**Background**
We build wrist units for industrial robots and supply them to a large vehicle maker, which renegotiates our price every year. Each wrist needs an AC servo motor with a holding brake and an absolute encoder. Its shaft end reaches into gearbox oil; the rest meets oil mist and splashes at up to 40 °C.

**Goals**
- 0.35 kW on 200 V three-phase, 6,000 rpm, 0.65 N m continuous at standstill and 2.5 N m peak.
- With power off, hold at least 1.2 N m. The cabinet's 90 V DC brake supply may sag by a tenth.
- Report the angle to 16 bits a turn, and keep the count of turns on a 6 V battery.
- Carry 200 N radially, 7 mm from the shaft tip, and 50 N pushed inward. Bearing life at least 15,000 hours at full speed.
- Power, brake and encoder cables plug in on one side of the motor, each in one way only.

**Constraints**
- Flange 60 mm square, with a pilot 50 h7 and 3 mm high. Four M5 screws on a 70 mm circle are driven from the motor's side.
- Plain shaft end 9 h6, its tip 25 mm before the mounting face, stepping up to 10 mm at 11 mm before it.
- At most 110 mm behind the mounting face, 80 mm high over the connectors, and 1.4 kg.
- 30,000 motors a year, at a works cost of 110 euros or less.
- The maker builds small motors. Its fitters solder only where the joint lies open to view, and the line has no station where single motors are measured for shims.

The designer's answer:

**What the shaft end asks for**

I start with the load, because it fixes the bearings. The 200 N act 18 mm before the mounting face. With bearing centres 6.4 and 71 mm behind that face, the front bearing carries 200 × 89 / 64.6 = 276 N and the rear one 76 N. A 6000 bearing (4.75 kN) would last about 14,200 hours at 6,000 rpm, which is too short. A 6001 (5.4 kN) gives (5,400 / 276)³ million turns, or about 21,000 hours. It locates the shaft, between a collar and a retaining ring. A 608 floats at the rear against a 30 N wave washer, which opposes the 50 N inward push.

The shaft is 42CrMo4. Its highest bending stress lies where the 10 mm neck ends, 15 mm from the load: 3,000 N mm on a 10 mm section is 31 MPa. At the retaining ring's groove, a notch factor of 4 makes 110 MPa, against a fatigue strength near 400. Stiffness and standard seats set its diameters.

**Torque inside a 60 mm square**

The four M5 heads must pass along the motor, so the square body loses its corners and a round core of 55 mm is what fits. The rotor is 30 mm over its wrap, in a 30.8 mm bore, which leaves 0.4 mm of air. With a 28 mm stack, 0.65 N m asks for a shear of 0.65 / (2π × 0.015² × 0.028) = 16 kPa at the rotor's surface, and the peak for 63 kPa. That calls for neodymium magnets. Ferrite has about a third of the flux, so it would need a stack near 84 mm, and the motor would pass 150 mm.

I choose eight poles and twelve teeth, with one coil round each tooth. A winding spread over several slots might still fit in 110 mm, but its crossing ends add copper that heats without pulling, and they have to be inserted. Here the needle winds 40 turns of 0.53 mm wire straight on to each tooth, and the coils stand only 4.3 mm out of the core. Four coils in series make a phase. I estimate 0.225 N m/A, hence 2.9 A at standstill, and 12.5 A at the peak, where the teeth begin to saturate; 0.225 × 628 / √3 gives 82 V induced at full speed, well inside the supply.

Twelve coils have 24 ends. Splicing them by hand in 30,000 motors would eat the cost target, so a ring-shaped circuit board drops over all the ends at once and is soldered on the open stator.

Both cores are stamped from 0.35 mm silicon steel in progressive dies. Sixteen magnets sit in two rows offset by 7.5 degrees against cogging. At full speed each pulls outward with 0.0021 × 0.0133 × 628² = 11 N; adhesive and a glass fibre band hold it.

For the barrel I compare a casting with an extrusion. One degree of draft over 51 mm costs 0.9 mm of wall, in a wall of about 2 mm, so I take extruded 6063-T6, sawn and bored in one chucking. Steel would add 39 cm³ × 5.15 g/cm³ = 0.2 kg and use up the mass allowance. The flanged front housing and the rear bearing carrier have changing sections; they are die cast in A380 with draft, and turned only at their seats.

**A brake that needs no setting**

The brake sits just behind the front bearing. At the rear, its dust would be made beside the glass disc. In front, its sintered body does a second job: the bearing's outer ring stands 0.15 mm proud of its seat, so the body clamps it. With a ring 0.12 mm narrow and both seat depths at their limits that grip can be lost, so the ring is also bonded in.

Six springs press with 21 N each. On one face, at a mean radius of 19.35 mm and a friction value of 0.3, they would hold 0.73 N m. So the disc rubs on both faces: 126 × 0.3 × 2 × 0.01935 = 1.46 N m. It slides on a toothed hub.

Since nobody can shim, three ground spacers set the gap: 4.35 less a 2.4 mm armature and a 1.8 mm disc leaves 0.15 mm. The tolerances add up to 0.04 at worst. I estimate that the hot coil on 81 V lifts the strongest springs up to a gap of 0.24 mm, which leaves 0.09 mm for wear, or 0.05 mm from the widest new gap.

**Reading the angle**

A glass disc on the shaft's tail turns between a collimated lamp and a 16-bit sensor. Two magnetic switches, not in the model yet, will count turns on the battery. The sensor's gap is 0.4 mm as drawn and, again, is not shimmed: seating faces are held within 0.03 mm and the moulded base within 0.08. Narrow bearings open the gap, and I estimate 0.36 to 0.68 mm over nearly all motors. The parallel beam blurs by 0.02 mm at 0.4 and 0.034 mm at 0.68, two fifths of a line's pitch; if the sensor can't read that, the base must be lower. The disc is centred under a camera while the shaft turns in its own bearings, then glued.

**Plugs, leads and oil**

One connector for everything would put 16 contacts together, with motor current beside encoder data. I use three moulded receptacles in a row, each over what it serves. The height limit leaves 20 mm above the body; pins moulded into the shells' floors keep the tallest to 9.6 mm. Keys in the shrouds let each plug in one way.

Inside, three phase leads end in a plug on the connection ring, the earth in a screwed lug, two brake leads in a plug under their receptacle, and eight encoder leads in a plug on the board. Only the lamp's two legs are soldered in the motor, at the open back.

A lip seal with its lip toward the oil runs on a land, still to be specified as hardened, at π × 0.012 × 100 = 3.8 m/s. O-rings seal the front joint and the receptacles, and a beaded gasket the cap.

**Building it, and opening it again**

The wound core is shrunk in from the front. The power receptacle is fitted and plugged through the open back, then the rear housing is shrunk in. The brake is built on the finished rotor, where the disc's teeth can be seen, and the front housing goes over it. This whole unit slides into the stator and takes four M3 screws from the front. Encoder and cap come last.

The cap and harness come off with a few screws. The bearings are harder to reach: the disc cannot pass the rear housing, so the encoder must come off first, and the lamp's legs be unsoldered.

**Against the brief**

- Interfaces: met but for the screws' seats. Pilot, bolt circle and shaft end are as given, and each M5 head has 1.2 mm of room along the barrel. At the flange it stands only about 0.6 mm from the wall, on the toe of a 0.8 mm blend, and cannot shift outward to sit flat, since the pilot holds the motor and the gearbox's thread the screw. Before release the blend must come down to 0.4 mm, which clears the head by 0.2 mm; the die's sharper edge may wear sooner.
- Size: met, 95.5 of 110 mm behind the face and 69.6 of 80 mm high, without the cable plugs.
- Mass: met by estimate, 1.2 of 1.4 kg; to be weighed.
- Power, speed and torque: to be tested. At 2.9 A the wire carries 13 A/mm², and 84 g of hot copper gives off about 39 W, which must leave largely through the flange, with up to 12.5 W from the brake; the winding's temperature has to be worked out. The teeth begin to saturate at the peak.
- Brake torque: to be tested. The weakest springs give 19.3 / 21 × 1.46 = 1.34 N m; with heat and wear I expect 1.23, a thin margin. A friction value of 0.27 would use it up even cold and new, so the lining needs a guaranteed minimum. Release at 81 V is also to be tested, and wear cannot be taken up.
- Shaft load and life: met by calculation for fatigue, 21,000 hours against 15,000; the grease's life in the heat is still to be calculated.
- 16 bits and turn count: the sensor is provided, the turn switches must still be added to the board; accuracy over the gap's spread is to be tested.
- Oil and splashes: to be tested.
- Cables: met, on one side and keyed. No catalogue plug fits my pin patterns, so the cable plugs need tooling too.
- No shims, and soldering only in the open: met.
- Cost: not costed, so the 110 euros stay open until a costing before release. The extruded barrel, moulded cap, connection ring and self-setting gaps serve it.

One more weak spot is the core's fit. It is 0.025 to 0.135 mm tight. At 100 °C aluminium outgrows steel by 0.05 mm, so the loosest cores lose their grip and a dowel takes the torque: 2.5 N m / 27.5 mm = 91 N, but the core can slide 1.5 mm forward, until its insulator meets the brake's plate. At the tight end the wall is stretched to about 0.135 / 55 × 69,000 = 170 MPa, the least yield strength of 6063-T6. The core's ±0.04 mm must therefore be narrowed and the core bonded in as well, and I want the first profiles checked there.

design.py (build123d, millimetres) builds the pieces and their assembly, and ends with product, the parts list, where each made piece names the folder of its shop programs. Part 1 of 3:

FILE: design.py
"""AC servo motor, 60 mm flange, 0.35 kW, with holding brake and absolute encoder.

Each coaxial piece is built about its own Z, which points from the shaft to the cap, with Y up.
Names that end in _AT are distances behind the mounting face. Turned outlines are (diameter, z).
"""

import functools
import math

from build123d import *


# Outside
SIZE = 60
HEIGHT = SIZE / 2
FLANGE_D, FLANGE_T = 80, 5.5
PILOT_D, PILOT_H = 49.99, 3  # 50 h7 pilot of the 60 mm servo flange
MOUNT_PCD, MOUNT_D = 70, 5.5  # M5 holes of the 60 mm servo flange
BODY, FLAT, RELIEF_R, EDGE_R = 59.6, 38.4, 5.5, 1
ROOT_FLAT, RELIEF_DRAFT, ROOT_BLEND, PARTING_STEP = 39.8, 2.5, 0.8, 0.1
SEAM_AT, BACK_AT = 23, 74
GASKET_T = 1
CAP_AT, CAP_L = BACK_AT + GASKET_T, 20.5
TIE_X, TIE_Y = 26.5, 16
TIES = [(i * TIE_X, j * TIE_Y) for i in (-1, 1) for j in (-1, 1)]
NOTCH_W, NOTCH_DEPTH = 6.6, 3.4
DRAFT, STOCK, LEAD_IN, EDGE_BREAK = 1, 0.5, 0.3, 0.3
PITCH = {2: 0.4, 2.5: 0.45, 3: 0.5}
CLEAR = {2: 2.4, 2.5: 2.9, 3: 3.4}

# Front bearing and shaft seal
FRONT_BEARING = (12, 28, 8)  # bearing 6001, 5.4 kN: the rated shaft load puts 276 N on it, which gives 21,000 hours at 6,000 rpm
SEAL_LAND, SEAL_D, SEAL_W = 11.97, 22, 4  # radial shaft seal 12 x 22 x 4
NECK_D = 19.6  # the seal's shoulder; it clears the retaining ring
SHIELD_D, SHIELD_ROOM = 24.6, 0.3
FRONT_BEARING_AT = 2.4
NIP = 0.15
CLIP_D, CLIP_T = 11.5, 1  # DIN 471 for a 12 mm shaft

# Brake
BRAKE_AT = FRONT_BEARING_AT + FRONT_BEARING[2]
DECK_AT = BRAKE_AT - NIP
BRAKE_D, BRAKE_BORE, BRAKE_L, BRAKE_SEAT = 51.8, 15, 12, 52
RECESS_D, RECESS_DEPTH = 25, 0.5
GROOVE_ID, GROOVE_OD, GROOVE_DEPTH = 26, 41, 8.6
BRAKE_R = 23.2
SPRING_ANGLES = range(15, 360, 60)
MOUNT_ANGLES = (45, 165, 285)
SPACER_ANGLES = (105, 225, 345)
POCKET_D, POCKET_DEPTH = 3.7, 9
SPRING_D, SPRING_WIRE, SPRING_COILS, SPRING_FREE = 3.4, 0.6, 10, 12.65
LEAD_R, LEAD_D = 18.4, 3
AIR_GAP, ARMATURE_T, LINING_T, PLATE_T = 0.15, 2.4, 1.8, 2.4
ARMATURE_D, PLATE_D, PLATE_BORE = 51.5, 53.6, 30
LINING_D, LINING_BORE, LINING_RELIEF, DISC_BOSS_D, DISC_BOSS_H = 41.4, 36, 0.15, 25, 2  # only the disc's rim rubs
SPACER_D, SPACER_BORE, SPACER_L = 4.2, 2.6, AIR_GAP + ARMATURE_T + LINING_T
PLATE_NOTCHES = [(5.4, MOUNT_ANGLES)]
ARMATURE_NOTCHES = [(SPACER_D + 0.2, SPACER_ANGLES), *PLATE_NOTCHES]
POLE_AT = BRAKE_AT + BRAKE_L
ARMATURE_AT = POLE_AT + AIR_GAP
LINING_AT = ARMATURE_AT + ARMATURE_T
PLATE_AT = LINING_AT + LINING_T
SPLINES, SPLINE_ROOT, SPLINE_TIP, SPLINE_W, SPLINE_PLAY = 12, 18, 20.6, 2.4, 0.1
HUB_AT, HUB_BORE = LINING_AT + 0.6, 12.1
BOBBIN_L, BOBBIN_WALL, BOBBIN_PLAY = GROOVE_DEPTH - 0.1, 0.8, 0.2
BOBBIN_FLAT = GROOVE_OD / 2 - 0.6  # the gate's vestige stands on this flat, clear of the groove's wall
BRAKE_TAP, BOSS_TAP = 6, 6

# Stator
SHEET, SHEETS = 0.35, 80
STACK_L = SHEET * SHEETS  # both cores are stacked to this height within 0.2, with as many sheets as that takes, and bonded under a press
STACK_END_AT = 63.2
STACK_AT = STACK_END_AT - STACK_L
STATOR_D, STATOR_BORE, SLOTS, FIRST_TOOTH = 55, 30.8, 12, 330
TOOTH_W, SLOT_MOUTH, SHOE_R, YOKE_R = 4.6, 2.4, 16.5, 24.2
LINER_T, FLAP_R, END_T, END_H, CHEEK_T = 0.2, 22, 2, 4.5, 1  # liners and insulators stand 2 off the core's ends, for creepage
CROWN_D, CROWN_FLAT = 52.6, 25.7  # the gate's vestige stands on this flat, clear of the housing
PEG_R, PEG_L, PEG_ANGLE, PEG_D, PEG_HOLE = 25.4, 3, 90, 1.54, 1.5  # one pressed peg places each insulator on the core
GUIDE_PEG_ANGLES, GUIDE_PEG_D, GUIDE_PEG_SLOT = (240, 300), 1.2, (1.8, 1.4)  # two more clock it, in slots that point at the first and take up the moulding's shrinkage
COIL_END, COIL_PLAY, NEEDLE_GAP = 2.3, 0.1, 1.5  # the winding needle runs between two coils
COIL_R0, COIL_R1 = SHOE_R + LINER_T + COIL_PLAY, YOKE_R - LINER_T - COIL_PLAY
WIRE_D, TAIL_R, TAIL_Y, TAIL_HOLE, ANCHOR_W, ANCHOR_DEPTH = 0.53, 22, 3.4, 1.3, 1, 1.2
RING_AT, RING_D, RING_BORE, RING_FLAT, BOARD_T = STACK_END_AT + END_H, 51, 31, 24, 1.6
RING_PEG_R, RING_PEG_D, RING_PEG_ANGLES = 25.3, 1.8, (30, 180, 270)  # unevenly spaced, so that the ring fits in one way only
HEADER_R, HEADER_ANGLE, HEADER_SIZE, HEADER_PITCH, HEADER_WALL = 17.9, 351, (4.6, 14, 2.8), 5, 0.5  # U, V, W
PIN_D, PIN_HOLE, PIN_SLOT = 2, 1.98, 2.1  # every dowel is pressed into a reamed hole, and runs in a slot
KEY_AT, KEY_R, KEY_L = STACK_AT + 1.3, 26.7, 3  # the dowel at the mouth of the core's seat, in the underside, guides the core all the way in

# Rotor
POLES, SKEW = 8, 7.5
CORE_AF, CORE_BORE, RIB_H = 24, 12, 0.5
TAB_W, TAB_R, KEYWAY_W, KEYWAY_R = 2.9, 4.9, 3, 4.7
MAGNET_W, MAGNET_T, MAGNET_EDGE, MAGNET_L = 8.8, 2.8, 1.1, 13.8
WRAP_T = 0.2
ROWS = ((STACK_AT, SKEW / 2, True), (STACK_END_AT, -SKEW / 2, False))  # each row starts at its end of the core; the second is the first turned over
END_RING_D, END_RING_T, END_RING_BORE = 29.5, 3, 12
BALANCE_R, BALANCE_D = 10.4, 2.5

# Housings inside
SPIGOT_D, SPIGOT_L, SPIGOT_SEAT = 55.96, 3.5, 56
O_GROOVE_D, O_GROOVE_W, O_GROOVE_AT = 54.4, 1.3, 24.2
STATOR_SEAT, REAR_SEAT, TUBE_BORE = 54.92, 53, 51  # both seats are fine-bored in one chucking, and shrunk on
REAR_D, RIM_L, RIM_BORE, RIM_NOTCH, RIM_ROOT = 53.06, 4, 49.4, 16, 1.8
WEB_FRONT, WEB_BACK, WEB_D, REAR_HOLE, LEDGE_D, LEDGE_T = -0.5, 3, 47.8, 16, 52.2, 0.7
REAR_EARS, EAR_REACH = ((0, 18.4), (90, 20.4), (180, 18.4), (270, 33.4)), 27.3  # angle and width; they stop on the stator housing's end
REAR_SCREWS, REAR_TAP = [(i * 14.2, -24.8) for i in (-1, 1)], 6
REAR_DOWEL, REAR_DOWEL_L, REAR_DOWEL_DEPTH = (10.6, -26.2), 12, 5  # it meets its fork 3 before the rim enters the seat
REAR_BEARING = (8, 22, 7)  # bearing 608
REAR_BEARING_SEAT = 22.013  # G6, which closes to H6 as the housing is shrunk in: the ring slides, and centres the code disc
REAR_BEARING_AT, WASHER_GAP = 67.5, 1
REAR_BOSS_D, REAR_BOSS_L, REAR_PILOT_D, REAR_PILOT_H = 28, BACK_AT - REAR_BEARING_AT, 19.97, 1.5
POCKETS_ID, POCKETS_OD, POCKETS_AT, POCKET_DRAFT, RIB_W, BOSS_W = 34, 49.2, 3.5, 2, 3, 6.5
TIE_TAP = 7
EARTH_SCREW, LUG_ANGLE, LUG_R, LUG_BARREL, LUG_T, LOCK_T = (-7.5, 21.3), 119, 25.1, (2, 3), 0.7, 0.4

# Shaft
SHAFT_D, SHAFT_L, SHOULDER_D, SHOULDER_L = 9, 25, 10, 11  # 9 h6 servo shaft end
RUNOUT_D, RUNOUT_W, RUNOUT_AT = 8.7, 0.9, -SHOULDER_L - 1  # the grinding relief before the shoulder
JOURNAL_AT, COLLAR_D, ABUT_D, TAIL_D, TAIL_END_AT, TAIL_TAP = -PILOT_H, 14, 10.5, 7.99, 83.5, 6
FRONT_JOURNAL, CORE_SEAT, REAR_JOURNAL = 12.007, 11.97, 8.006  # k5 for the bearings, play for the adhesive between
NOSE_CENTRE, TAIL_CENTRE = 3, 4
CORE_AT, CORE_END_AT = STACK_AT - END_RING_T, STACK_END_AT + END_RING_T + 0.3
HUB_L = CORE_AT - HUB_AT
KEYWAY_AT = (HUB_AT, REAR_BEARING_AT)
TAIL_KEY_AT, TAIL_KEY_R, TAIL_KEY_L, TAIL_KEYWAY_R = 80, 3.3, 4, 3  # the disc hub's dowel stands in line with the magnets' key

# Encoder
BASE_AT = BACK_AT + WEB_BACK
BASE_D, BASE_FLAT, BASE_WALL, BASE_BORE, BASE_H = 46, 18.4, 1.5, 20.02, 10.8
BASE_SCREW_R, BASE_SCREW_ANGLES = 18, (0, 180)
BASE_PEG, BASE_PEG_D, BASE_PEG_HOLE = (0, -15), 2, 2.05
POST_R, POST_D, POST_HOLE, POST_DEPTH, POST_ANGLES = 19.8, 4.8, 1.8, 7, (30, 150, 270)
BOARD_PEG_R, BOARD_PEG_D, BOARD_PEG_HOLE, BOARD_PEG_ANGLES = 20.4, 1.5, 1.55, (210, 340)
TRACK_R, LAMP_ANGLE, LAMP_SEAT, LAMP_LEAD_R, LAMP_PITCH, LAMP_HOLE = 13.8, 315, 2.8, 18.5, 2.54, 0.8
LAMP_D, LAMP_FLANGE, LAMP_H = 4.7, 5.4, 4.6  # TO-46 can with a lens
BOARD_AT, BOARD_HOLE, BOARD_SCREW_HOLE = BASE_AT + BASE_H, 7, 2.4
SENSOR_W, SENSOR_H, SENSOR_GAP = 5, 1.4, 0.4  # across the gap the parallel beam blurs by 0.02, a quarter of a line's pitch
DISC_D, DISC_BORE, DISC_T = 32, 10.05, 1
DISC_AT = BOARD_AT - SENSOR_H - SENSOR_GAP - DISC_T
TURN_MAGNET_D, TURN_MAGNET_T = 14, 1
DISC_HUB_AT = REAR_BEARING_AT + REAR_BEARING[2]
DISC_HUB_D, DISC_HUB_BORE, DISC_SHOULDER, DISC_SEAT, DISC_HUB_END_AT, DISC_HUB_FLOOR = 11.5, 8, 15, 10, 87.3, 2.8
SOCKET_Y, SOCKET_SIZE, WAYS = 9.5, (10, 4.25, 2.9), 8  # JST SH header, 1 mm pitch

# Cap
CAP_TOP = 29.5
CAP_DRAFT, CAP_WALL, LUG_H, RECESS_X, RECESS_Y, RECESS_R = 0.7, 2.2, 5, 23.3, 12.1, 3
PAD_X, PAD_T = 10.8, 5.8
SLEEVE_D, SLEEVE_BORE, SLEEVE_HOLE, SLEEVE_L = 4.3, 3.2, 4.5, LUG_H + GASKET_T  # the cap screws clamp through steel, which is moulded in
BEAD_W, BEAD_H, BEAD_LAND = 0.8, 0.15, 0.5  # squeezed from 1.3 to 1
BEAD_PATH = [(28.6, 12, 1.2), (24.6, 12, 2), (18.1, 23.4, 4), (18.1, 28.5, 1.2)]  # under the cap's wall and inside the screws
INSERT_D, INSERT_L, INSERT_DEPTH = 4, 4, 4.6

# Receptacles: Z up from the seat, X along the motor
SHROUD_L, SHROUD_R, SHROUD_WALL = 15.6, 3, 1.3
BRAKE_SHROUD_W, POWER_SHROUD_W, KEY_RIB = 12.4, 20, (2.4, 1.4)  # neither plug enters the other's shroud, or its own when turned
FLOOR_T, SKIRT_L, SKIRT_WALL, PORT_PLAY = 2.5, 2.1, 1, 0.2
EAR_Y, CSK_D = 13.5, 5.6
BRAKE_PORT_AT, BRAKE_PORT_D, BRAKE_PAD_Y, BRAKE_FOOT, BRAKE_TOP = 9.3, 11, 29.4, (17.4, 26.4, 4), 10.2
BRAKE_SHROUD_L, BRAKE_SHROUD_WALL, BRAKE_RIM_R = 16, 1.8, 1.2
BRAKE_FOOT_X, BRAKE_FOOT_R, SWELL, SWELL_L = 0.5, 3.2, 0.5, 6  # the foot swells a little round each of its own two screws
GUSSET_Y, GUSSET_L, GUSSET_T = 7, 1.8, 1.2
POWER_PORT_AT, POWER_FOOT, POWER_TOP = 64, (20.8, 34, 2.6), 9
POWER_FOOT_X, POWER_TAB_X, POWER_TAB = -0.5, -9.3, (0.95, 12, 5)
POWER_PORT_X, POWER_PORT = 2.9, (8.2, 18.8, 3)  # length, width and corner of the window behind the core
# The power plug is screwed down by its two M2.5 screws, through the receptacle's foot into the housing
POWER_PLUG_SCREWS, PLUG_TAP = [(-6, 14), (6, -14)], 4.1
# Four M2 holes in the brake receptacle's corners: one diagonal takes its own sunk screws, the other those of the plug
BRAKE_SCREW_X, BRAKE_SCREW_Y, CBORE_D, CBORE_DEPTH = 5.4, 10.5, 4.3, 2
BRAKE_SHELL_SCREWS, BRAKE_PLUG_SCREWS = ([(BRAKE_FOOT_X + i * BRAKE_SCREW_X, i * j * BRAKE_SCREW_Y) for i in (-1, 1)] for j in (1, -1))
SIGNAL_PORT_AT, SIGNAL_PORT_D, SIGNAL_FOOT, SIGNAL_TOP, SIGNAL_D = 85.4, 12, (20, 36, 2), 8.3, 15
SIGNAL_SCREWS = [(i * 6.7, j * 14.5) for i in (-1, 1) for j in (-1, 1)]
GUIDE_ANGLE, GUIDE_DEPTH, SIGNAL_BORE = 15, 0.8, 11.4
BAYONET_X, BAYONET_H = (-4.6, 2), 1.4  # the lugs of the encoder plug's locking ring turn into these slots, under the ramps
TAB_H = 6.9
BRAKE_PINS = [(-1.2, -2), (-1.2, 2)]
POWER_PINS = [(2.5, y) for y in (-6, -2, 2, 6)]  # earth, U, V, W, with 2.8 of creepage between them
BARRIER = (4.6, 1, 3.3)  # length, thickness and depth of the walls between their soldered tails
SIGNAL_PINS = [(0, -3.6), (-2.2, -2.4), (2.2, -2.4), (0, -1.2), (0, 1.2), (2.2, 2.4), (-2.2, 2.4), (0, 3.6), (-2.2, 0), (2.2, 0)]
POWER_CONTACT = (1.2, 1.9, 3.8, 6.3)  # pin, collar, tail and top
EARTH_CONTACT = (*POWER_CONTACT[:3], POWER_CONTACT[3] + 1.5)  # it makes first and breaks last
SIGNAL_CONTACT = (1, 1.5, 4.4, 6.2)
COLLAR_Z, COLLAR_T = 0.8, 0.5  # moulded into the floor
PORT_CORD, SIGNAL_CORD = 1, 1.5  # O-rings
BRAKE_PORT_TAP, POWER_PORT_TAP = 3.7, 4.1
BRAKE_PLUG = (3, 7, 4.5)
LOOP_AT, BRAKE_LOOPS_AT = 71.4, (4.6, 5.7)  # where the leads lie

# Tolerances
TURNED_TOL, MOULDED_TOL = 0.03, 0.08  # plus or minus, on the lengths that set the sensor's gap and the wave washer's room
GROUND_TOL, LINING_TOL = 0.01, 0.02  # plus or minus, on the thicknesses that set the brake's gap
PILOT_FIT, FRONT_JOURNAL_FIT, REAR_JOURNAL_FIT = [-0.015, 0.01], [-0.006, 0.002], [-0.005, 0.001]  # 50 h7, 12 k5 and 8 k5, from the sizes as drawn
CORE_FIT = [-0.04, 0.04]


def polar(r, angle):
    return r * math.cos(math.radians(angle)), r * math.sin(math.radians(angle))


def turn(corners, angle):
    """Corners (x, y, radius) turned about the origin."""
    c, s = polar(1, angle)
    return [(x * c - y * s, x * s + y * c, r) for x, y, r in corners]


def quartered(corners):
    """Corners of the first quadrant, mirrored into all four."""
    upper = corners + [(-x, y, r) for x, y, r in corners[::-1]]
    return upper + [(x, -y, r) for x, y, r in upper[::-1]]


def rounded(corners, plane=Plane.XY):
    """A sketch through corners (x, y, radius)."""
    with BuildSketch(plane) as sketch:
        Polygon(*[c[:2] for c in corners], align=None)
        for x, y, r in corners:
            if r:
                fillet(sketch.vertices().sort_by_distance((x, y, 0))[0], r)
    return sketch.sketch


def section(outline):
    """The half section of a turned outline."""
    with BuildSketch(Plane.XZ) as sketch:
        Polygon(*[(d / 2, z) for d, z in outline], align=None)
    return sketch.sketch


def bore(outline):
    """The half section of the room inside a turned outline."""
    return section([(0, outline[0][1]), *outline, (0, outline[-1][1])])


def walls(part):
    """The faces that run along Z."""
    return [f for f in part.faces() if abs(f.normal_at().Z) < 0.1]


def roots(part, z):
    """The edges where a wall rises from a floor at this height."""
    rising = [e for f in walls(part) if abs(f.bounding_box().min.Z - z) < 0.01 for e in f.edges()]
    return [e for f in part.faces().filter_by(Plane.XY) if abs(f.center().Z - z) < 0.01 and f.normal_at().Z > 0 for e in f.edges() if e in rising]


def drill_depth(thread, depth):
    return depth + 1.5 * PITCH[thread] + 0.1


@functools.cache
def tapped(thread, depth):
    """A blind tapped hole from z = 0 down, with its tap drill and the drill's point."""
    core, end = thread - PITCH[thread], drill_depth(thread, depth)
    with BuildPart() as hole:
        revolve(section([(0, 0), (thread, 0), (thread, -depth), (core, -depth), (core, -end), (0, -end - 0.18 * core)]), Axis.Z)
    return hole.part


def body_corners(size=BODY, flat=FLAT):
    """The square section with its corners relieved for the mounting screws."""
    return quartered([(size / 2, flat / 2, EDGE_R), (flat / 2, flat / 2, RELIEF_R), (flat / 2, size / 2, EDGE_R)])


def top(z, y):
    """The plane of a receptacle's seat on a coaxial piece."""
    return Plane((0, y, z), x_dir=(0, 0, 1), z_dir=(0, 1, 0))


# Housings

FRONT_NOSE = [(SEAL_D + 2 * LEAD_IN, -PILOT_H), (PILOT_D - 2 * LEAD_IN, -PILOT_H), (PILOT_D, LEAD_IN - PILOT_H), (PILOT_D, 0), (FLANGE_D + 2, 0)]
SEAL_BORE = [(SEAL_D + 2 * LEAD_IN, -PILOT_H), (SEAL_D, 0.6 - PILOT_H), (SEAL_D, SEAL_W - PILOT_H), (NECK_D, SEAL_W - PILOT_H), (NECK_D, FRONT_BEARING_AT + 1)]
SPIGOT_END_AT = SEAM_AT + SPIGOT_L
FRONT_SPIGOT = [(SPIGOT_D - 2 * LEAD_IN, SPIGOT_END_AT), (SPIGOT_D, SPIGOT_END_AT - LEAD_IN), (SPIGOT_D, SEAM_AT), (FLANGE_D - 6, SEAM_AT)]
FRONT_BORE = [(BRAKE_SEAT + 2 * LEAD_IN, SPIGOT_END_AT), (BRAKE_SEAT, SPIGOT_END_AT - LEAD_IN), (BRAKE_SEAT, DECK_AT), (FRONT_BEARING[1] + 2 * LEAD_IN, DECK_AT),
              (FRONT_BEARING[1], DECK_AT - LEAD_IN), (FRONT_BEARING[1], FRONT_BEARING_AT), (SHIELD_D, FRONT_BEARING_AT),
              (SHIELD_D - 2 * SHIELD_ROOM, FRONT_BEARING_AT - SHIELD_ROOM), (NECK_D - 1, FRONT_BEARING_AT - SHIELD_ROOM)]
FRONT_WAIST = 1.6  # where the halves of the die meet in the bore
BRAKE_PAD = (BRAKE_PORT_AT + BRAKE_FOOT[0] / 2 + 3.8, BRAKE_FOOT[1] + 3)


def front_pockets(deck):
    """Six pockets round the bearing's boss."""
    with BuildSketch(Plane.XY.offset(deck)) as plan:
        Circle(POCKETS_OD / 2)
        Circle(POCKETS_ID / 2, mode=Mode.SUBTRACT)
        for angles, width in ((MOUNT_ANGLES, BOSS_W), (SPACER_ANGLES, RIB_W)):
            with Locations([Rot(0, 0, a) * Pos(BRAKE_R, 0) for a in angles]):
                Rectangle(BRAKE_R, width, mode=Mode.SUBTRACT)
        fillet(plan.vertices(), 2)
    with BuildPart() as pockets:
        for face in plan.sketch.faces():
            with BuildPart() as pocket:
                extrude(face, POCKETS_AT - deck)
                draft(walls(pocket.part), Plane.XY.offset(deck), -POCKET_DRAFT)
                fillet(pocket.edges().group_by(Axis.Z)[0], 1)
    return pockets.part


def screw_notch():
    """The notch for a front screw's head, open toward +X."""
    with BuildPart() as notch:
        with BuildSketch(Plane.XY.offset(NOTCH_DEPTH)):
            with Locations((4, 0)):
                SlotCenterToCenter(8, NOTCH_W)
        extrude(amount=-NOTCH_DEPTH - 1)
        draft(walls(notch.part), Plane.XY.offset(NOTCH_DEPTH), POCKET_DRAFT)
        fillet(notch.edges().group_by(Axis.Z)[-1], 0.4)
    return notch.part


@functools.cache
def front_casting():
    """The front housing as it leaves the die, which parts behind the flange."""
    face, end, deck = SEAM_AT + STOCK, SPIGOT_END_AT + STOCK, DECK_AT + STOCK
    pockets, notch = front_pockets(deck + 0.2), screw_notch()
    with BuildPart() as seam:  # the parting shows as a fine step on each side
        with BuildSketch(Plane.XY.offset(FLANGE_T)):
            Rectangle(SIZE + 2, SIZE + 2)
        extrude(amount=face - FLANGE_T)
        with BuildSketch(Plane.XY.offset(FLANGE_T)):
            Rectangle(SIZE - 2 * PARTING_STEP, SIZE - 2 * PARTING_STEP)
        extrude(amount=face - FLANGE_T, taper=DRAFT, mode=Mode.SUBTRACT)
    with BuildPart() as part:
        with BuildSketch(Plane.XY.offset(FLANGE_T)) as flange:
            Rectangle(SIZE, SIZE)
            Circle(FLANGE_D / 2, mode=Mode.INTERSECT)
            fillet(flange.vertices(), EDGE_R)
        extrude(amount=-FLANGE_T - STOCK, taper=DRAFT)
        with BuildPart() as barrel:
            with BuildSketch(Plane.XY.offset(FLANGE_T)):
                Rectangle(SIZE, SIZE)
            extrude(amount=face - FLANGE_T, taper=DRAFT)
            with BuildSketch(Plane.XY.offset(FLANGE_T)):
                with GridLocations(ROOT_FLAT + 20, ROOT_FLAT + 20, 2, 2):
                    RectangleRounded(20, 20, RELIEF_R - 0.7)
            extrude(amount=face - FLANGE_T, taper=-RELIEF_DRAFT, mode=Mode.SUBTRACT)
            fillet([e for e in barrel.edges() if e.length > 15 and FLANGE_T + 1 < e.center().Z < SEAM_AT and max(abs(e.center().X), abs(e.center().Y)) > HEIGHT - 1], EDGE_R)
        fillet(roots(part.part, FLANGE_T), ROOT_BLEND)
        add(seam.part, mode=Mode.SUBTRACT)
        revolve(bore([(PILOT_D + 0.6, -PILOT_H - STOCK), (PILOT_D + 0.8, -STOCK - 0.4), (PILOT_D + 1.6, -STOCK)]), Axis.Z)
        revolve(bore([(SPIGOT_D + 1.6, face), (SPIGOT_D + 0.8, face + 0.4), (SPIGOT_D + 0.6, end)]), Axis.Z)
        # Bearing seat and room for the brake
        floor, shoulder = SEAL_W - PILOT_H - STOCK, FRONT_BEARING_AT + STOCK
        revolve(bore([(SEAL_D - 0.6, -PILOT_H - STOCK), (SEAL_D - 1, floor - 0.4), (SEAL_D - 1.8, floor), (NECK_D - 0.7, floor), (NECK_D - 0.9, FRONT_WAIST), (NECK_D - 0.7, shoulder),
                      (25.4, shoulder), (26.6, shoulder + 0.6), (27.4, deck),
                      (BRAKE_SEAT - 2.6, deck), (BRAKE_SEAT - 1.4, deck + 0.6), (BRAKE_SEAT - STOCK, end)]), Axis.Z, mode=Mode.SUBTRACT)
        add(pockets, mode=Mode.SUBTRACT)
        with Locations([Pos(x, y) * Rot(0, 0, 0 if x > 0 else 180) for x, y in TIES]):
            add(notch, mode=Mode.SUBTRACT)
        # The flange's rim is cast with a chamfer, of which facing leaves the edge break
        rim = next(f for f in part.faces().filter_by(Plane.XY) if abs(f.center().Z + STOCK) < 0.01)
        chamfer(rim.outer_wire().edges(), STOCK + EDGE_BREAK)
    return part.part


def make_front_housing():
    with BuildPart() as part:
        add(front_casting())
        revolve(section([*FRONT_NOSE, (FLANGE_D + 2, -PILOT_H - 1), (FRONT_NOSE[0][0], -PILOT_H - 1)]), Axis.Z, mode=Mode.SUBTRACT)
        revolve(bore([(SEAL_BORE[0][0], -PILOT_H - 1), *SEAL_BORE]), Axis.Z, mode=Mode.SUBTRACT)
        revolve(bore([*FRONT_SPIGOT, (FRONT_SPIGOT[-1][0], SPIGOT_END_AT + 1)]), Axis.Z, mode=Mode.SUBTRACT)
        revolve(bore(FRONT_BORE), Axis.Z, mode=Mode.SUBTRACT)
        revolve(section([(O_GROOVE_D, O_GROOVE_AT), (SIZE, O_GROOVE_AT), (SIZE, O_GROOVE_AT + O_GROOVE_W), (O_GROOVE_D, O_GROOVE_AT + O_GROOVE_W)]), Axis.Z, mode=Mode.SUBTRACT)
        with BuildSketch():
            with PolarLocations(MOUNT_PCD / 2, 4, 45):
                Circle(MOUNT_D / 2)
            with Locations(TIES):
                Circle(CLEAR[3] / 2)
        extrude(amount=SEAM_AT, mode=Mode.SUBTRACT)
        chamfer(part.edges().filter_by(GeomType.CIRCLE).filter_by(lambda e: abs(2 * e.radius - MOUNT_D) < 0.01).group_by(Axis.Z)[0], EDGE_BREAK)
        with Locations([(*polar(BRAKE_R, a), DECK_AT) for a in MOUNT_ANGLES]):
            add(tapped(2.5, BOSS_TAP), mode=Mode.SUBTRACT)
        with BuildSketch(top(0, BRAKE_PAD_Y)):
            RectangleRounded(2 * BRAKE_PAD[0], BRAKE_PAD[1], 5.5)
        extrude(amount=2, mode=Mode.SUBTRACT)
        with BuildSketch(top(BRAKE_PORT_AT, BRAKE_PAD_Y)):
            Circle(BRAKE_PORT_D / 2)
        extrude(amount=-6, mode=Mode.SUBTRACT)
        with Locations(top(BRAKE_PORT_AT, BRAKE_PAD_Y)), Locations(BRAKE_SHELL_SCREWS + BRAKE_PLUG_SCREWS):
            add(tapped(2, BRAKE_PORT_TAP), mode=Mode.SUBTRACT)
    return part.part


TUBE_L = BACK_AT - SEAM_AT
TUBE_STEPS = [(SPIGOT_SEAT + 0.8, 0), (SPIGOT_SEAT, 0.8), (SPIGOT_SEAT, SPIGOT_L + 0.5), (STATOR_SEAT + 0.5, SPIGOT_L + 1), (STATOR_SEAT + 0.5, STACK_AT - SEAM_AT - 1),
              (STATOR_SEAT, STACK_AT - SEAM_AT), (STATOR_SEAT, STACK_END_AT - SEAM_AT), (REAR_SEAT, STACK_END_AT - SEAM_AT)]
TUBE_MOUTH = [(REAR_SEAT, TUBE_L - LEAD_IN), (REAR_SEAT + 2 * LEAD_IN, TUBE_L)]
PORT_DEPTH = 5.6


def power_port(over=0.0):
    """The outline of the power port on its seat, grown by over."""
    length, width, corner = POWER_PORT
    with BuildSketch() as sketch:
        with Locations((POWER_PORT_X, 0)):
            RectangleRounded(length + 2 * over, width + 2 * over, corner + over)
    return sketch.sketch


def make_stator_housing():
    seat, port = top(POWER_PORT_AT - SEAM_AT, BODY / 2), power_port()
    with BuildPart() as part:
        extrude(rounded(body_corners()), TUBE_L)
        revolve(bore(TUBE_STEPS + TUBE_MOUTH), Axis.Z, mode=Mode.SUBTRACT)
        with Locations(Plane.XY.offset(TUBE_L), Plane((0, 0, 0), z_dir=(0, 0, -1), x_dir=(1, 0, 0))), Locations(TIES):
            add(tapped(3, TIE_TAP), mode=Mode.SUBTRACT)
        with Locations(Plane.XY.offset(TUBE_L)):
            with Locations(REAR_SCREWS):
                add(tapped(2.5, REAR_TAP), mode=Mode.SUBTRACT)
            with Locations(REAR_DOWEL):
                Hole(PIN_HOLE / 2, REAR_DOWEL_DEPTH + 0.5)
        with BuildSketch(top(KEY_AT - SEAM_AT, -BODY / 2)):
            Circle(PIN_HOLE / 2)
        extrude(amount=KEY_L, mode=Mode.SUBTRACT)
        extrude(seat * port, -PORT_DEPTH, mode=Mode.SUBTRACT)
        with Locations(seat):
            with Locations((0, -EAR_Y), (0, EAR_Y)):
                add(tapped(2.5, POWER_PORT_TAP), mode=Mode.SUBTRACT)
            with Locations(POWER_PLUG_SCREWS):
                add(tapped(2.5, PLUG_TAP), mode=Mode.SUBTRACT)
    return part.part


REAR_STOCK = 0.4
REAR_FLOOR = REAR_BEARING_AT + REAR_BEARING[2] + WASHER_GAP - BACK_AT
REAR_TOP = WEB_BACK + REAR_PILOT_H
REAR_BACK = [(REAR_HOLE - 1, REAR_TOP), (REAR_PILOT_D - 2 * LEAD_IN, REAR_TOP), (REAR_PILOT_D, REAR_TOP - LEAD_IN), (REAR_PILOT_D, WEB_BACK), (FLANGE_D - 14, WEB_BACK)]
REAR_RIM = [(REAR_D - 0.6, -RIM_L), (REAR_D, 0.6 - RIM_L), (REAR_D, 0), (FLANGE_D - 14, 0)]
REAR_BORE = [(REAR_BEARING_SEAT + 2 * LEAD_IN, -REAR_BOSS_L), (REAR_BEARING_SEAT, LEAD_IN - REAR_BOSS_L), (REAR_BEARING_SEAT, REAR_FLOOR), (REAR_HOLE - 1, REAR_FLOOR)]
REAR_TAPS = [polar(BASE_SCREW_R, a) for a in BASE_SCREW_ANGLES] + [EARTH_SCREW]


@functools.cache
def rear_casting():
    """The rear housing as it leaves the die, which parts at the ears' front face"""
    s = REAR_STOCK
    with BuildPart() as part:
        revolve(section([(REAR_HOLE, REAR_FLOOR - s), (REAR_HOLE + 0.4, REAR_TOP + s), (REAR_PILOT_D + 0.6, REAR_TOP + s), (REAR_PILOT_D + 0.8, WEB_BACK + s), (WEB_D, WEB_BACK + s),
                         (WEB_D + 0.25, LEDGE_T + 0.6), (WEB_D + 1.4, LEDGE_T), (LEDGE_D - 0.1, LEDGE_T), (LEDGE_D, -s), (REAR_D + 0.9, -s), (REAR_D + 0.6, -RIM_L), (RIM_BORE + 0.4, -RIM_L),
                         (RIM_BORE, -RIM_ROOT - 0.5), (RIM_BORE - 5, WEB_FRONT), (REAR_BOSS_D + 2.2, WEB_FRONT), (REAR_BOSS_D + 0.6, WEB_FRONT - 0.8), (REAR_BOSS_D, -REAR_BOSS_L),
                         (REAR_BEARING[1] - 0.6, -REAR_BOSS_L), (REAR_BEARING[1] - 1.3, REAR_FLOOR - s - 0.6), (REAR_BEARING[1] - 2.5, REAR_FLOOR - s)]), Axis.Z)
        for angle, width in REAR_EARS:
            with BuildSketch(Plane.XY.offset(-s)):
                with Locations(Rot(0, 0, angle) * Pos(EAR_REACH - 6.5, 0)):
                    RectangleRounded(13, width, 1.5)
            extrude(amount=WEB_BACK + 2 * s, taper=POCKET_DRAFT)
        # The power leads cross the rim here
        with BuildSketch(Plane.XY.offset(-RIM_ROOT)):
            with Locations((0, REAR_D / 2)):
                Rectangle(RIM_NOTCH, 12)
        extrude(amount=-RIM_L, taper=-3, mode=Mode.SUBTRACT)
        # The fork for the dowel, and the slot that the earth lug's barrel fills
        with BuildSketch(Plane.XY.offset(-s)):
            with Locations(Pos(REAR_DOWEL) * Pos(0, -2)):
                SlotCenterToCenter(4, PIN_SLOT, rotation=90)
        extrude(amount=REAR_TOP, taper=-POCKET_DRAFT, mode=Mode.SUBTRACT)
        for way in (1, -1):
            with BuildSketch(Plane.XY.offset(-s)):
                with Locations(Rot(0, 0, LUG_ANGLE) * Pos(LUG_R + 2, 0)):
                    SlotCenterToCenter(4, LUG_BARREL[0] + 0.2)
            extrude(amount=way * REAR_TOP, taper=-3, mode=Mode.SUBTRACT)
    return part.part


def make_rear_housing():
    with BuildPart() as part:
        add(rear_casting())
        revolve(section([*REAR_BACK, (REAR_BACK[-1][0], REAR_TOP + 1), (REAR_BACK[0][0], REAR_TOP + 1)]), Axis.Z, mode=Mode.SUBTRACT)
        revolve(section([*REAR_RIM, (REAR_RIM[-1][0], -RIM_L)]), Axis.Z, mode=Mode.SUBTRACT)
        revolve(bore(REAR_BORE), Axis.Z, mode=Mode.SUBTRACT)
        with BuildSketch():
            with Locations(REAR_TAPS):
                Circle(2.5 / 2)
            with Locations(REAR_SCREWS):
                Circle(CLEAR[2.5] / 2)
            with Locations(BASE_PEG):
                Circle(BASE_PEG_HOLE / 2)
        extrude(amount=WEB_BACK, both=True, mode=Mode.SUBTRACT)
    return part.part


def make_cap_gasket():
    path = rounded(quartered(BEAD_PATH))
    with BuildPart() as part:
        with BuildSketch():
            add(rounded(body_corners(SIZE, FLAT + SIZE - BODY)))
            offset(path, -BEAD_W / 2 - BEAD_LAND, mode=Mode.SUBTRACT)
            with Locations(TIES):
                Circle(SLEEVE_HOLE / 2, mode=Mode.SUBTRACT)
        extrude(amount=GASKET_T)
        # A sealing bead on each face
        with BuildSketch(Plane.XY.offset(-BEAD_H)):
            offset(path, BEAD_W / 2, mode=Mode.ADD)
            offset(path, -BEAD_W / 2, mode=Mode.SUBTRACT)
        extrude(amount=GASKET_T + 2 * BEAD_H)
    return part.part


CAP_PORT = top(SIGNAL_PORT_AT - CAP_AT, CAP_TOP)


@functools.cache
def cap_room():
    """The room in the cap, with a pad at each side of the roof for the receptacle's inserts"""
    side, flank, x, y = BODY / 2 - CAP_WALL, FLAT / 2 - CAP_WALL, RECESS_X - CAP_WALL, RECESS_Y - CAP_WALL
    wall = [(side, y, 1), (x, y, RECESS_R + CAP_WALL), (x, flank + 0.6, 1)]
    roof = [*wall, (flank, flank + 1.2, 2), (flank, CAP_TOP - PAD_T, 1), (PAD_X, CAP_TOP - PAD_T, 2), (PAD_X, side, 1)]
    floor = [*wall, (flank, flank + 1.2, 3), (flank, side, 1)]
    right = [(x, -y, r) for x, y, r in floor[::-1]] + roof
    with BuildPart() as room:
        extrude(rounded(right + [(-x, y, r) for x, y, r in right[::-1]]), CAP_L - CAP_WALL)
        draft(walls(room.part), Plane.XY, CAP_DRAFT)
        fillet(room.edges().group_by(Axis.Z)[-1], 0.6)
    return room.part


@functools.cache
def cap_port_cores():
    """What the side core forms in the roof: the port, four insert holes, and a pocket that thins each pad."""
    with BuildPart() as cores:
        with BuildSketch(CAP_PORT):
            Circle(SIGNAL_PORT_D / 2 + 0.05)
        extrude(amount=-CAP_WALL - 1, taper=DRAFT)
        with BuildSketch(CAP_PORT):
            with Locations(SIGNAL_SCREWS):
                Circle(INSERT_D / 2)
        extrude(amount=-INSERT_DEPTH)
        with BuildSketch(CAP_PORT):
            with Locations([(0, y) for x, y in SIGNAL_SCREWS[:2]]):
                SlotOverall(6.4, 4)
        extrude(amount=CAP_WALL - PAD_T, taper=DRAFT)
    return cores.part


@functools.cache
def cap_skin():
    """The cap's outside; its top is flat and has no draft, as the side core forms it."""
    with BuildPart() as skin:
        extrude(rounded(body_corners()), CAP_L)
        draft(walls(skin.part), Plane.XY, CAP_DRAFT)
        with BuildSketch(Plane.XY.offset(LUG_H)):
            with GridLocations(2 * RECESS_X + 12, 2 * RECESS_Y + 14, 2, 2):
                RectangleRounded(12, 14, RECESS_R)
        extrude(amount=CAP_L, taper=-CAP_DRAFT, mode=Mode.SUBTRACT)
        ribs = [e for e in skin.edges() if abs(e.center().Z - (LUG_H + CAP_L) / 2) < 0.5]
        fillet([e for e in ribs if abs(e.center().X) > HEIGHT - 1 or abs(e.center().Y) > FLAT / 2 - 1], EDGE_R)
        fillet(skin.edges().group_by(Axis.Z)[-1], 0.6)
        split(bisect_by=CAP_PORT, keep=Keep.BOTTOM)
    return skin.part


def make_encoder_cap():
    with BuildPart() as part:
        add(cap_skin())
        add(cap_room(), mode=Mode.SUBTRACT)
        add(cap_port_cores(), mode=Mode.SUBTRACT)
        with BuildSketch():
            with Locations(TIES):
                Circle(SLEEVE_D / 2)
        extrude(amount=LUG_H, mode=Mode.SUBTRACT)
    return part.part


def make_cap_sleeve():
    return tube(SLEEVE_D, SLEEVE_BORE, SLEEVE_L)


# Rotor

CLIP_AT = FRONT_BEARING_AT - CLIP_T - 0.1
SHAFT_NOSE = [(SHAFT_D - 1, -SHAFT_L), (SHAFT_D, 0.5 - SHAFT_L), (SHAFT_D, RUNOUT_AT), (SHOULDER_D, -SHOULDER_L), (SHOULDER_D, JOURNAL_AT), (SEAL_LAND - 0.8, JOURNAL_AT),
              (SEAL_LAND, JOURNAL_AT + 0.7), (SEAL_LAND, CLIP_AT + 0.3), (FRONT_JOURNAL, CLIP_AT + 0.6), (FRONT_JOURNAL, BRAKE_AT), (COLLAR_D - 0.4, BRAKE_AT), (COLLAR_D, BRAKE_AT + 0.2)]
SHAFT_TAIL = [(TAIL_D - 0.6, TAIL_END_AT), (TAIL_D, TAIL_END_AT - LEAD_IN), (TAIL_D, DISC_HUB_AT + 0.3), (REAR_JOURNAL, DISC_HUB_AT), (REAR_JOURNAL, REAR_BEARING_AT), (ABUT_D, REAR_BEARING_AT),
              (CORE_SEAT, CORE_END_AT), (CORE_SEAT, HUB_AT), (COLLAR_D, HUB_AT)]


def make_shaft():
    with BuildPart() as part:
        revolve(bore(SHAFT_NOSE + SHAFT_TAIL[::-1]), Axis.Z)
        revolve(section([(CLIP_D, CLIP_AT), (COLLAR_D, CLIP_AT), (COLLAR_D, FRONT_BEARING_AT), (CLIP_D, FRONT_BEARING_AT)]), Axis.Z, mode=Mode.SUBTRACT)
        with Locations((0, 0, RUNOUT_AT - RUNOUT_W)):
            add(tube(SHOULDER_D, RUNOUT_D, RUNOUT_W), mode=Mode.SUBTRACT)
        # Keyway for the tabs of the brake hub and the rotor laminations
        with BuildSketch(top(sum(KEYWAY_AT) / 2, KEYWAY_R)):
            SlotCenterToCenter(KEYWAY_AT[1] - KEYWAY_AT[0], KEYWAY_W)
        extrude(amount=COLLAR_D / 2, mode=Mode.SUBTRACT)
        # Keyway for the disc hub's dowel
        with BuildSketch(top(TAIL_END_AT, TAIL_KEYWAY_R)):
            SlotCenterToCenter(2 * (TAIL_END_AT - TAIL_KEY_AT + 0.5), PIN_SLOT)
        extrude(amount=TAIL_D / 2, mode=Mode.SUBTRACT)
        with Locations((0, 0, TAIL_END_AT)):
            add(tapped(3, TAIL_TAP), mode=Mode.SUBTRACT)
        # Centres for turning and grinding
        for end, way, d in ((-SHAFT_L, 1, NOSE_CENTRE), (TAIL_END_AT, -1, TAIL_CENTRE)):
            revolve(section([(0, end), (d, end), (0, end + way * d * math.sqrt(3) / 2)]), Axis.Z, mode=Mode.SUBTRACT)
    return part.part


def rotor_corners():
    """Eight magnet seats with a rib between each two. They stand half the skew off the tab, so that the second row is the first turned over."""
    r, w = CORE_AF / 2, MAGNET_W / 2 + 0.05
    return [c for k in range(POLES) for c in turn([(r + RIB_H, -w, 0.2), (r, -w, 0), (r, w, 0), (r + RIB_H, w, 0.2)], k * 360 / POLES + SKEW / 2)]


def keyed(d):
    """A bore with a tab for the shaft's keyway."""
    with BuildSketch() as sketch:
        Circle(d / 2)
        with Locations((0, TAB_R + 1.5)):
            RectangleRounded(TAB_W, 3, 0.2, mode=Mode.SUBTRACT)
    return sketch.sketch


def make_rotor_lamination():
    with BuildPart() as part:
        with BuildSketch():
            add(rounded(rotor_corners()))
            add(keyed(CORE_BORE), mode=Mode.SUBTRACT)
        extrude(amount=SHEET)
    return part.part


def make_magnet():
    r, w = CORE_AF / 2, MAGNET_W / 2
    with BuildPart() as part:
        with BuildSketch():
            with BuildLine():
                Polyline((r + MAGNET_EDGE, w), (r, w), (r, -w), (r + MAGNET_EDGE, -w))
                ThreePointArc((r + MAGNET_EDGE, -w), (r + MAGNET_T, 0), (r + MAGNET_EDGE, w))
            make_face()
        extrude(amount=MAGNET_L)
    return part.part


def tube(outer, inner, length):
    with BuildPart() as part:
        with BuildSketch():
            Circle(outer / 2)
            Circle(inner / 2, mode=Mode.SUBTRACT)
        extrude(amount=length)
    return part.part


def make_magnet_wrap():
    """The band round one row of magnets: it lies on their crowns and spans the gaps."""
    rise = MAGNET_T - MAGNET_EDGE
    crown = (MAGNET_W**2 / 4 + rise**2) / (2 * rise)
    with BuildPart() as part:
        with BuildSketch():
            for over, mode in ((WRAP_T, Mode.ADD), (0, Mode.SUBTRACT)):
                corner = CORE_AF / 2 + MAGNET_T - crown + (crown + over) / math.cos(math.pi / POLES)
                add(rounded([(*polar(corner, k * 360 / POLES), crown + over) for k in range(POLES)]), mode=mode)
        extrude(amount=MAGNET_L)
    return part.part


def make_end_ring():
    with BuildPart() as part:
        add(tube(END_RING_D, END_RING_BORE, END_RING_T))
        with PolarLocations(BALANCE_R, POLES):  # for balancing putty
            Hole(BALANCE_D / 2)
    return part.part


# Stator

HALF_SLOT = math.radians(180 / SLOTS)
TOOTH_ANGLES = [FIRST_TOOTH + k * 360 / SLOTS for k in range(SLOTS)]
SLOT_ANGLES = [a + 180 / SLOTS for a in TOOTH_ANGLES]
PIN_NOTCH = [(i * PIN_SLOT / 2, -y, 0.2) for i, y in ((-1, KEY_R - 0.2), (-1, STATOR_D / 2 + 0.4), (1, STATOR_D / 2 + 0.4), (1, KEY_R - 0.2))]


def slot_corners():
    """A slot along X, between two parallel teeth whose shoes and yoke stand square to them."""
    mouth = (SHOE_R - SLOT_MOUTH / 2 * math.sin(HALF_SLOT)) / math.cos(HALF_SLOT)
    side = [(STATOR_BORE / 2 - 1, SLOT_MOUTH / 2, 0), (mouth, SLOT_MOUTH / 2, 0.2), *turn([(SHOE_R, -TOOTH_W / 2, 0), (YOKE_R, -TOOTH_W / 2, 0)], 180 / SLOTS)]
    return [(x, -y, r) for x, y, r in side] + [(YOKE_R / math.cos(HALF_SLOT), 0, 1)] + side[::-1]


def guide_places():
    """Where the guide pegs stand, each turned toward the pressed peg."""
    return [Pos(polar(PEG_R, a)) * Rot(0, 0, (a + PEG_ANGLE) / 2 - 90) for a in GUIDE_PEG_ANGLES]


def make_stator_lamination():
    with BuildPart() as part:
        with BuildSketch():
            Circle(STATOR_D / 2)
            Circle(STATOR_BORE / 2, mode=Mode.SUBTRACT)
            slot = rounded(slot_corners())
            with PolarLocations(0, SLOTS, SLOT_ANGLES[0]):
                add(slot, mode=Mode.SUBTRACT)
            add(rounded(PIN_NOTCH), mode=Mode.SUBTRACT)
            with Locations(polar(PEG_R, PEG_ANGLE)):
                Circle(PEG_HOLE / 2, mode=Mode.SUBTRACT)
            with Locations(guide_places()):
                SlotOverall(*GUIDE_PEG_SLOT, mode=Mode.SUBTRACT)
        extrude(amount=SHEET)
    return part.part


def make_slot_liner():
    """Paper folded into a slot along X. Its two long ends hang out of the mouth during winding, and are then tucked in between the coils:
    each coil side is wrapped all round, with 5 of creepage to the shoe. It stands out at both ends of the core, as high as the insulators' floor."""
    corners, gap = slot_corners(), NEEDLE_GAP / 2 - LINER_T - 0.05
    tip = (SHOE_R - gap * math.sin(HALF_SLOT)) / math.cos(HALF_SLOT)
    room = rounded([(FLAP_R, -gap, 0), (tip, -gap, 0.25), *[(x, y, r or 0.3) for x, y, r in corners[2:-2]], (tip, gap, 0.25), (FLAP_R, gap, 0)])
    with BuildPart() as part:
        with BuildSketch():
            add(room)
            offset(room, -LINER_T, mode=Mode.SUBTRACT)
            with Locations((FLAP_R, 0)):
                Rectangle(4 * LINER_T, NEEDLE_GAP, mode=Mode.SUBTRACT)
        extrude(amount=STACK_L / 2 + END_T, both=True)
    return part.part


def coil_width(r):
    return 2 * r * math.tan(HALF_SLOT) - NEEDLE_GAP / math.cos(HALF_SLOT)


def peg(d, length):
    """A peg with a chamfered end, from z = 0 along the sign of its length."""
    with BuildPart() as part:
        revolve(bore([(d, 0), (d, length - math.copysign(0.5, length)), (d - 0.5, length)]), Axis.Z)
    return part.part


def make_tooth_insulator():
    """One ring for an end of the core: it covers all twelve teeth, with cheeks on shoe and yoke, and its pegs plug into the laminations."""
    plug, guide = peg(PEG_D, -PEG_L), peg(GUIDE_PEG_D, -PEG_L)
    with BuildPart() as tooth:
        with BuildSketch():
            with Locations(((SHOE_R + YOKE_R) / 2, 0)):
                Rectangle(YOKE_R - SHOE_R + CHEEK_T, TOOTH_W)
        extrude(amount=END_T)
        fillet(tooth.edges().filter_by(Axis.X).group_by(Axis.Z)[-1], 0.5)
        for r, foot in ((SHOE_R - CHEEK_T, 0), (YOKE_R, END_T)):
            with BuildSketch(Plane.XY.offset(foot)):
                with Locations((r + CHEEK_T / 2, 0)):
                    Rectangle(CHEEK_T, coil_width(r))
            extrude(amount=END_H - foot, taper=CAP_DRAFT)
    with BuildPart() as part:
        with BuildSketch():
            Circle(CROWN_D / 2)
            with Locations((CROWN_FLAT, 0)):
                Rectangle(CROWN_D, CROWN_D, align=(Align.MIN, Align.CENTER), mode=Mode.SUBTRACT)
            RegularPolygon(YOKE_R, SLOTS, major_radius=False, rotation=SLOT_ANGLES[0], mode=Mode.SUBTRACT)
        extrude(amount=END_T)
        with PolarLocations(0, SLOTS, FIRST_TOOTH):
            add(tooth.part)
        with Locations(polar(PEG_R, PEG_ANGLE)):
            add(plug)
        with Locations(guide_places()):
            add(guide)
    return part.part

def make_terminal_insulator():
    """The rear insulator also has three pegs for the connection ring, and notches in which the winder anchors each end of a coil."""
    crown, post = make_tooth_insulator(), peg(RING_PEG_D, END_H - END_T + BOARD_T + 0.3)
    with BuildPart() as anchors:
        with BuildSketch(Plane.YZ.offset(YOKE_R - CHEEK_T)):
            with Locations([(y, END_H - ANCHOR_DEPTH / 2) for y in (-TAIL_Y, TAIL_Y)]):
                Trapezoid(ANCHOR_W + 0.6, ANCHOR_DEPTH, 76, rotation=180)
        extrude(amount=2.2 * CHEEK_T)
    with BuildPart() as part:
        add(crown)
        with PolarLocations(0, SLOTS, FIRST_TOOTH):
            add(anchors.part, mode=Mode.SUBTRACT)
        with Locations([(*polar(RING_PEG_R, a), END_T) for a in RING_PEG_ANGLES]):
            add(post)
    return part.part


def make_stator_coil():
    """40 turns round one tooth, which lies along X, with both ends doubled back, twisted and tinned into stiff pins for the connection ring's holes."""
    window, tail = STACK_L + 2 * END_T, peg(2 * WIRE_D, END_H - END_T - 1 + BOARD_T + 0.6)
    with BuildPart() as part:
        for r in (COIL_R0, COIL_R1):
            with BuildSketch(Plane.YZ.offset(r)):
                RectangleRounded(coil_width(r), window + 2 * COIL_END, 2.1)
        loft(ruled=True)
        with BuildSketch(Plane.YZ):
            Rectangle(TOOTH_W + 2 * LINER_T, window)
        extrude(amount=COIL_R1, mode=Mode.SUBTRACT)
        with Locations([(x, y, window / 2 + 1) for x, y in coil_ends(0)]):
            add(tail)
    return part.part


def coil_ends(angle):
    return [c[:2] for c in turn([(TAIL_R, -TAIL_Y, 0), (TAIL_R, TAIL_Y, 0)], angle)]


def flatted(d, flat):
    """A circle with a flat on top."""
    with BuildSketch() as sketch:
        Circle(d / 2)
        with Locations((0, flat + d / 2)):
            Rectangle(d, d, mode=Mode.SUBTRACT)
    return sketch.sketch


def ring_plan():
    """The ring's outline, with a fork for each of its pegs."""
    with BuildSketch() as sketch:
        add(flatted(RING_D, RING_FLAT))
        Circle(RING_BORE / 2, mode=Mode.SUBTRACT)
        with Locations([Rot(0, 0, a) * Pos(RING_PEG_R + 1, 0) for a in RING_PEG_ANGLES]):
            SlotCenterToCenter(2, RING_PEG_D + 0.1, mode=Mode.SUBTRACT)
    return sketch.sketch


def make_connection_ring():
    """A comb holds the coil ends upright while the ring drops over them on to its pegs; they are then soldered in its plated holes."""
    with BuildPart() as part:
        extrude(ring_plan(), BOARD_T)
        with Locations([end for a in TOOTH_ANGLES for end in coil_ends(a)]):
            Hole(TAIL_HOLE / 2)
    return part.part


def make_phase_socket():
    """A tray along Y, with a key on one side; the leads leave over its open end."""
    wide, long, high = HEADER_SIZE
    with BuildPart() as part:
        Box(wide, long, high, align=(Align.CENTER, Align.CENTER, Align.MIN))
        with BuildSketch(Plane.XY.offset(HEADER_WALL)):
            with Locations((0, HEADER_WALL)):
                Rectangle(wide - 2 * HEADER_WALL, long)
            with Locations((wide / 2 - HEADER_WALL, -HEADER_PITCH / 2)):
                Rectangle(1.2, 1, mode=Mode.SUBTRACT)
        extrude(amount=high, mode=Mode.SUBTRACT)
    return part.part


def make_phase_plug():
    wide, long, high = HEADER_SIZE
    with BuildPart() as part:
        with BuildSketch():
            with Locations((0, HEADER_WALL)):
                Rectangle(wide - 2 * HEADER_WALL + 0.04, long)
            with Locations((wide / 2 - HEADER_WALL, -HEADER_PITCH / 2)):
                Rectangle(1.4, 1.2, mode=Mode.SUBTRACT)
        extrude(amount=high)
    return part.part


# Brake

BRAKE_FRONT = [(BRAKE_D - 1, 0), (BRAKE_D - 0.4, LEAD_IN), (BRAKE_D, LEAD_IN), (BRAKE_D, BRAKE_L)]
BRAKE_INSIDE = [(RECESS_D, 0), (RECESS_D - 2 * RECESS_DEPTH, RECESS_DEPTH), (BRAKE_BORE, RECESS_DEPTH), (BRAKE_BORE, BRAKE_L)]


def make_brake_body():
    with BuildPart() as part:
        revolve(section(BRAKE_FRONT + BRAKE_INSIDE[::-1]), Axis.Z)
        with Locations((0, 0, BRAKE_L - GROOVE_DEPTH)):
            add(tube(GROOVE_OD, GROOVE_ID, GROOVE_DEPTH), mode=Mode.SUBTRACT)
        with Locations([(*polar(BRAKE_R, a), BRAKE_L) for a in SPRING_ANGLES]):
            Hole(POCKET_D / 2, POCKET_DEPTH)
        with Locations([polar(BRAKE_R, a) for a in MOUNT_ANGLES]):
            Hole(CLEAR[2.5] / 2)
        with Locations([(*polar(BRAKE_R, a), BRAKE_L) for a in SPACER_ANGLES]):
            add(tapped(2.5, BRAKE_TAP), mode=Mode.SUBTRACT)
        with Locations((0, LEAD_R)):
            Hole(LEAD_D / 2)
    return part.part


BOBBIN_BORE, BOBBIN_D = GROOVE_ID + BOBBIN_PLAY / 2, GROOVE_OD - BOBBIN_PLAY
BARREL_D = BOBBIN_BORE + 2 * BOBBIN_WALL + 0.1


def winding_room():
    """The half section between the bobbin's cheeks."""
    return rounded([(BOBBIN_D / 2, BOBBIN_WALL, 0), (BOBBIN_D / 2, BOBBIN_L - BOBBIN_WALL, 0), (BARREL_D / 2, BOBBIN_L - BOBBIN_WALL - 0.15, 0.4), (BARREL_D / 2, BOBBIN_WALL + 0.15, 0.4)], Plane.XZ)


def make_brake_bobbin():
    with BuildPart() as part:
        revolve(section([(BOBBIN_BORE, 0), (BOBBIN_D, 0), (BOBBIN_D, BOBBIN_L), (BOBBIN_BORE + 0.2, BOBBIN_L)]), Axis.Z)
        revolve(winding_room(), Axis.Z, mode=Mode.SUBTRACT)
        with BuildSketch():  # the leads leave here
            with Locations((0, LEAD_R + 2)):
                SlotCenterToCenter(4, LEAD_D, rotation=90)
        extrude(amount=2 * BOBBIN_WALL, mode=Mode.SUBTRACT)
        split(bisect_by=Plane.YZ.offset(BOBBIN_FLAT), keep=Keep.BOTTOM)
    return part.part


def make_brake_coil():
    """2,900 turns, 650 ohms."""
    with BuildPart() as part:
        revolve(winding_room(), Axis.Z)
        Cylinder(BOBBIN_FLAT, 2 * BOBBIN_L, mode=Mode.INTERSECT)
    return part.part


def make_brake_spring():
    """The room that the coiled spring takes as fitted."""
    return tube(SPRING_D, SPRING_D - 2 * SPRING_WIRE, POCKET_DEPTH + AIR_GAP)


def brake_plate(outer, inner, thickness, notches):
    """A ring with notches (width, angles) from the screw circle outward."""
    with BuildPart() as part:
        with BuildSketch():
            Circle(outer / 2)
            Circle(inner / 2, mode=Mode.SUBTRACT)
            for width, angles in notches:
                with Locations([Rot(0, 0, a) * Pos(BRAKE_R + 3, 0) for a in angles]):
                    SlotCenterToCenter(6, width, mode=Mode.SUBTRACT)
        extrude(amount=thickness)
    return part.part


def make_armature():
    return brake_plate(ARMATURE_D, BRAKE_BORE, ARMATURE_T, ARMATURE_NOTCHES)


def make_fixed_plate():
    with BuildPart() as part:
        add(brake_plate(PLATE_D, PLATE_BORE, PLATE_T, PLATE_NOTCHES))
        with Locations([(*polar(BRAKE_R, a), PLATE_T) for a in SPACER_ANGLES]):
            CounterSinkHole(CLEAR[2.5] / 2, CSK_D / 2, counter_sink_angle=90)
    return part.part


def make_brake_spacer():
    return tube(SPACER_D, SPACER_BORE, SPACER_L)


def spline_corners(play=0.0):
    root, tip, w = SPLINE_ROOT / 2 + play, SPLINE_TIP / 2 + play, SPLINE_W / 2 + play
    foot = math.sqrt(root**2 - (w + 0.2) ** 2)
    return [c for k in range(SPLINES) for c in turn([(foot, -w - 0.2, 0.3), (tip, 0.2 - w, 0.4), (tip, w - 0.2, 0.4), (foot, w + 0.2, 0.3)], k * 360 / SPLINES)]


def friction_disc(stock):
    """A rubbing rim with this stock on each face, a thinner web, and a toothed boss whose mouth is eased for the hub."""
    front, back, end = LINING_RELIEF, LINING_T - LINING_RELIEF, LINING_T + DISC_BOSS_H
    with BuildPart() as part:
        revolve(section([(SPLINE_ROOT - 1, front), (LINING_BORE - 0.6, front), (LINING_BORE, 0), (LINING_BORE + 4 * stock, -stock), (LINING_D, -stock), (LINING_D, LINING_T + stock),
                         (LINING_BORE + 4 * stock, LINING_T + stock), (LINING_BORE, LINING_T), (LINING_BORE - 0.6, back), (DISC_BOSS_D + 1.6, back), (DISC_BOSS_D + 0.2, back + 0.7), (DISC_BOSS_D, end),
                         (SPLINE_TIP + 0.6, end), (SPLINE_ROOT - 1, end - 1)]), Axis.Z)
        extrude(rounded(spline_corners(SPLINE_PLAY)), end, taper=-CAP_DRAFT, mode=Mode.SUBTRACT)
    return part.part


def make_friction_disc():
    return friction_disc(0)


def make_brake_hub():
    with BuildPart() as part:
        extrude(rounded(spline_corners()), HUB_L, dir=(0, 0, 1))
        # The teeth are eased toward the disc, and the bore toward the shaft's collar
        revolve(bore([(HUB_BORE + 0.4, LEAD_IN), (HUB_BORE + 1, 0), (SPLINE_TIP - 1.6, 0), (SPLINE_TIP - 0.4, 0.5), (SPLINE_TIP + 1, 0.5), (SPLINE_TIP + 1, HUB_L)]), Axis.Z, mode=Mode.INTERSECT)
        extrude(keyed(HUB_BORE), HUB_L, mode=Mode.SUBTRACT)
    return part.part
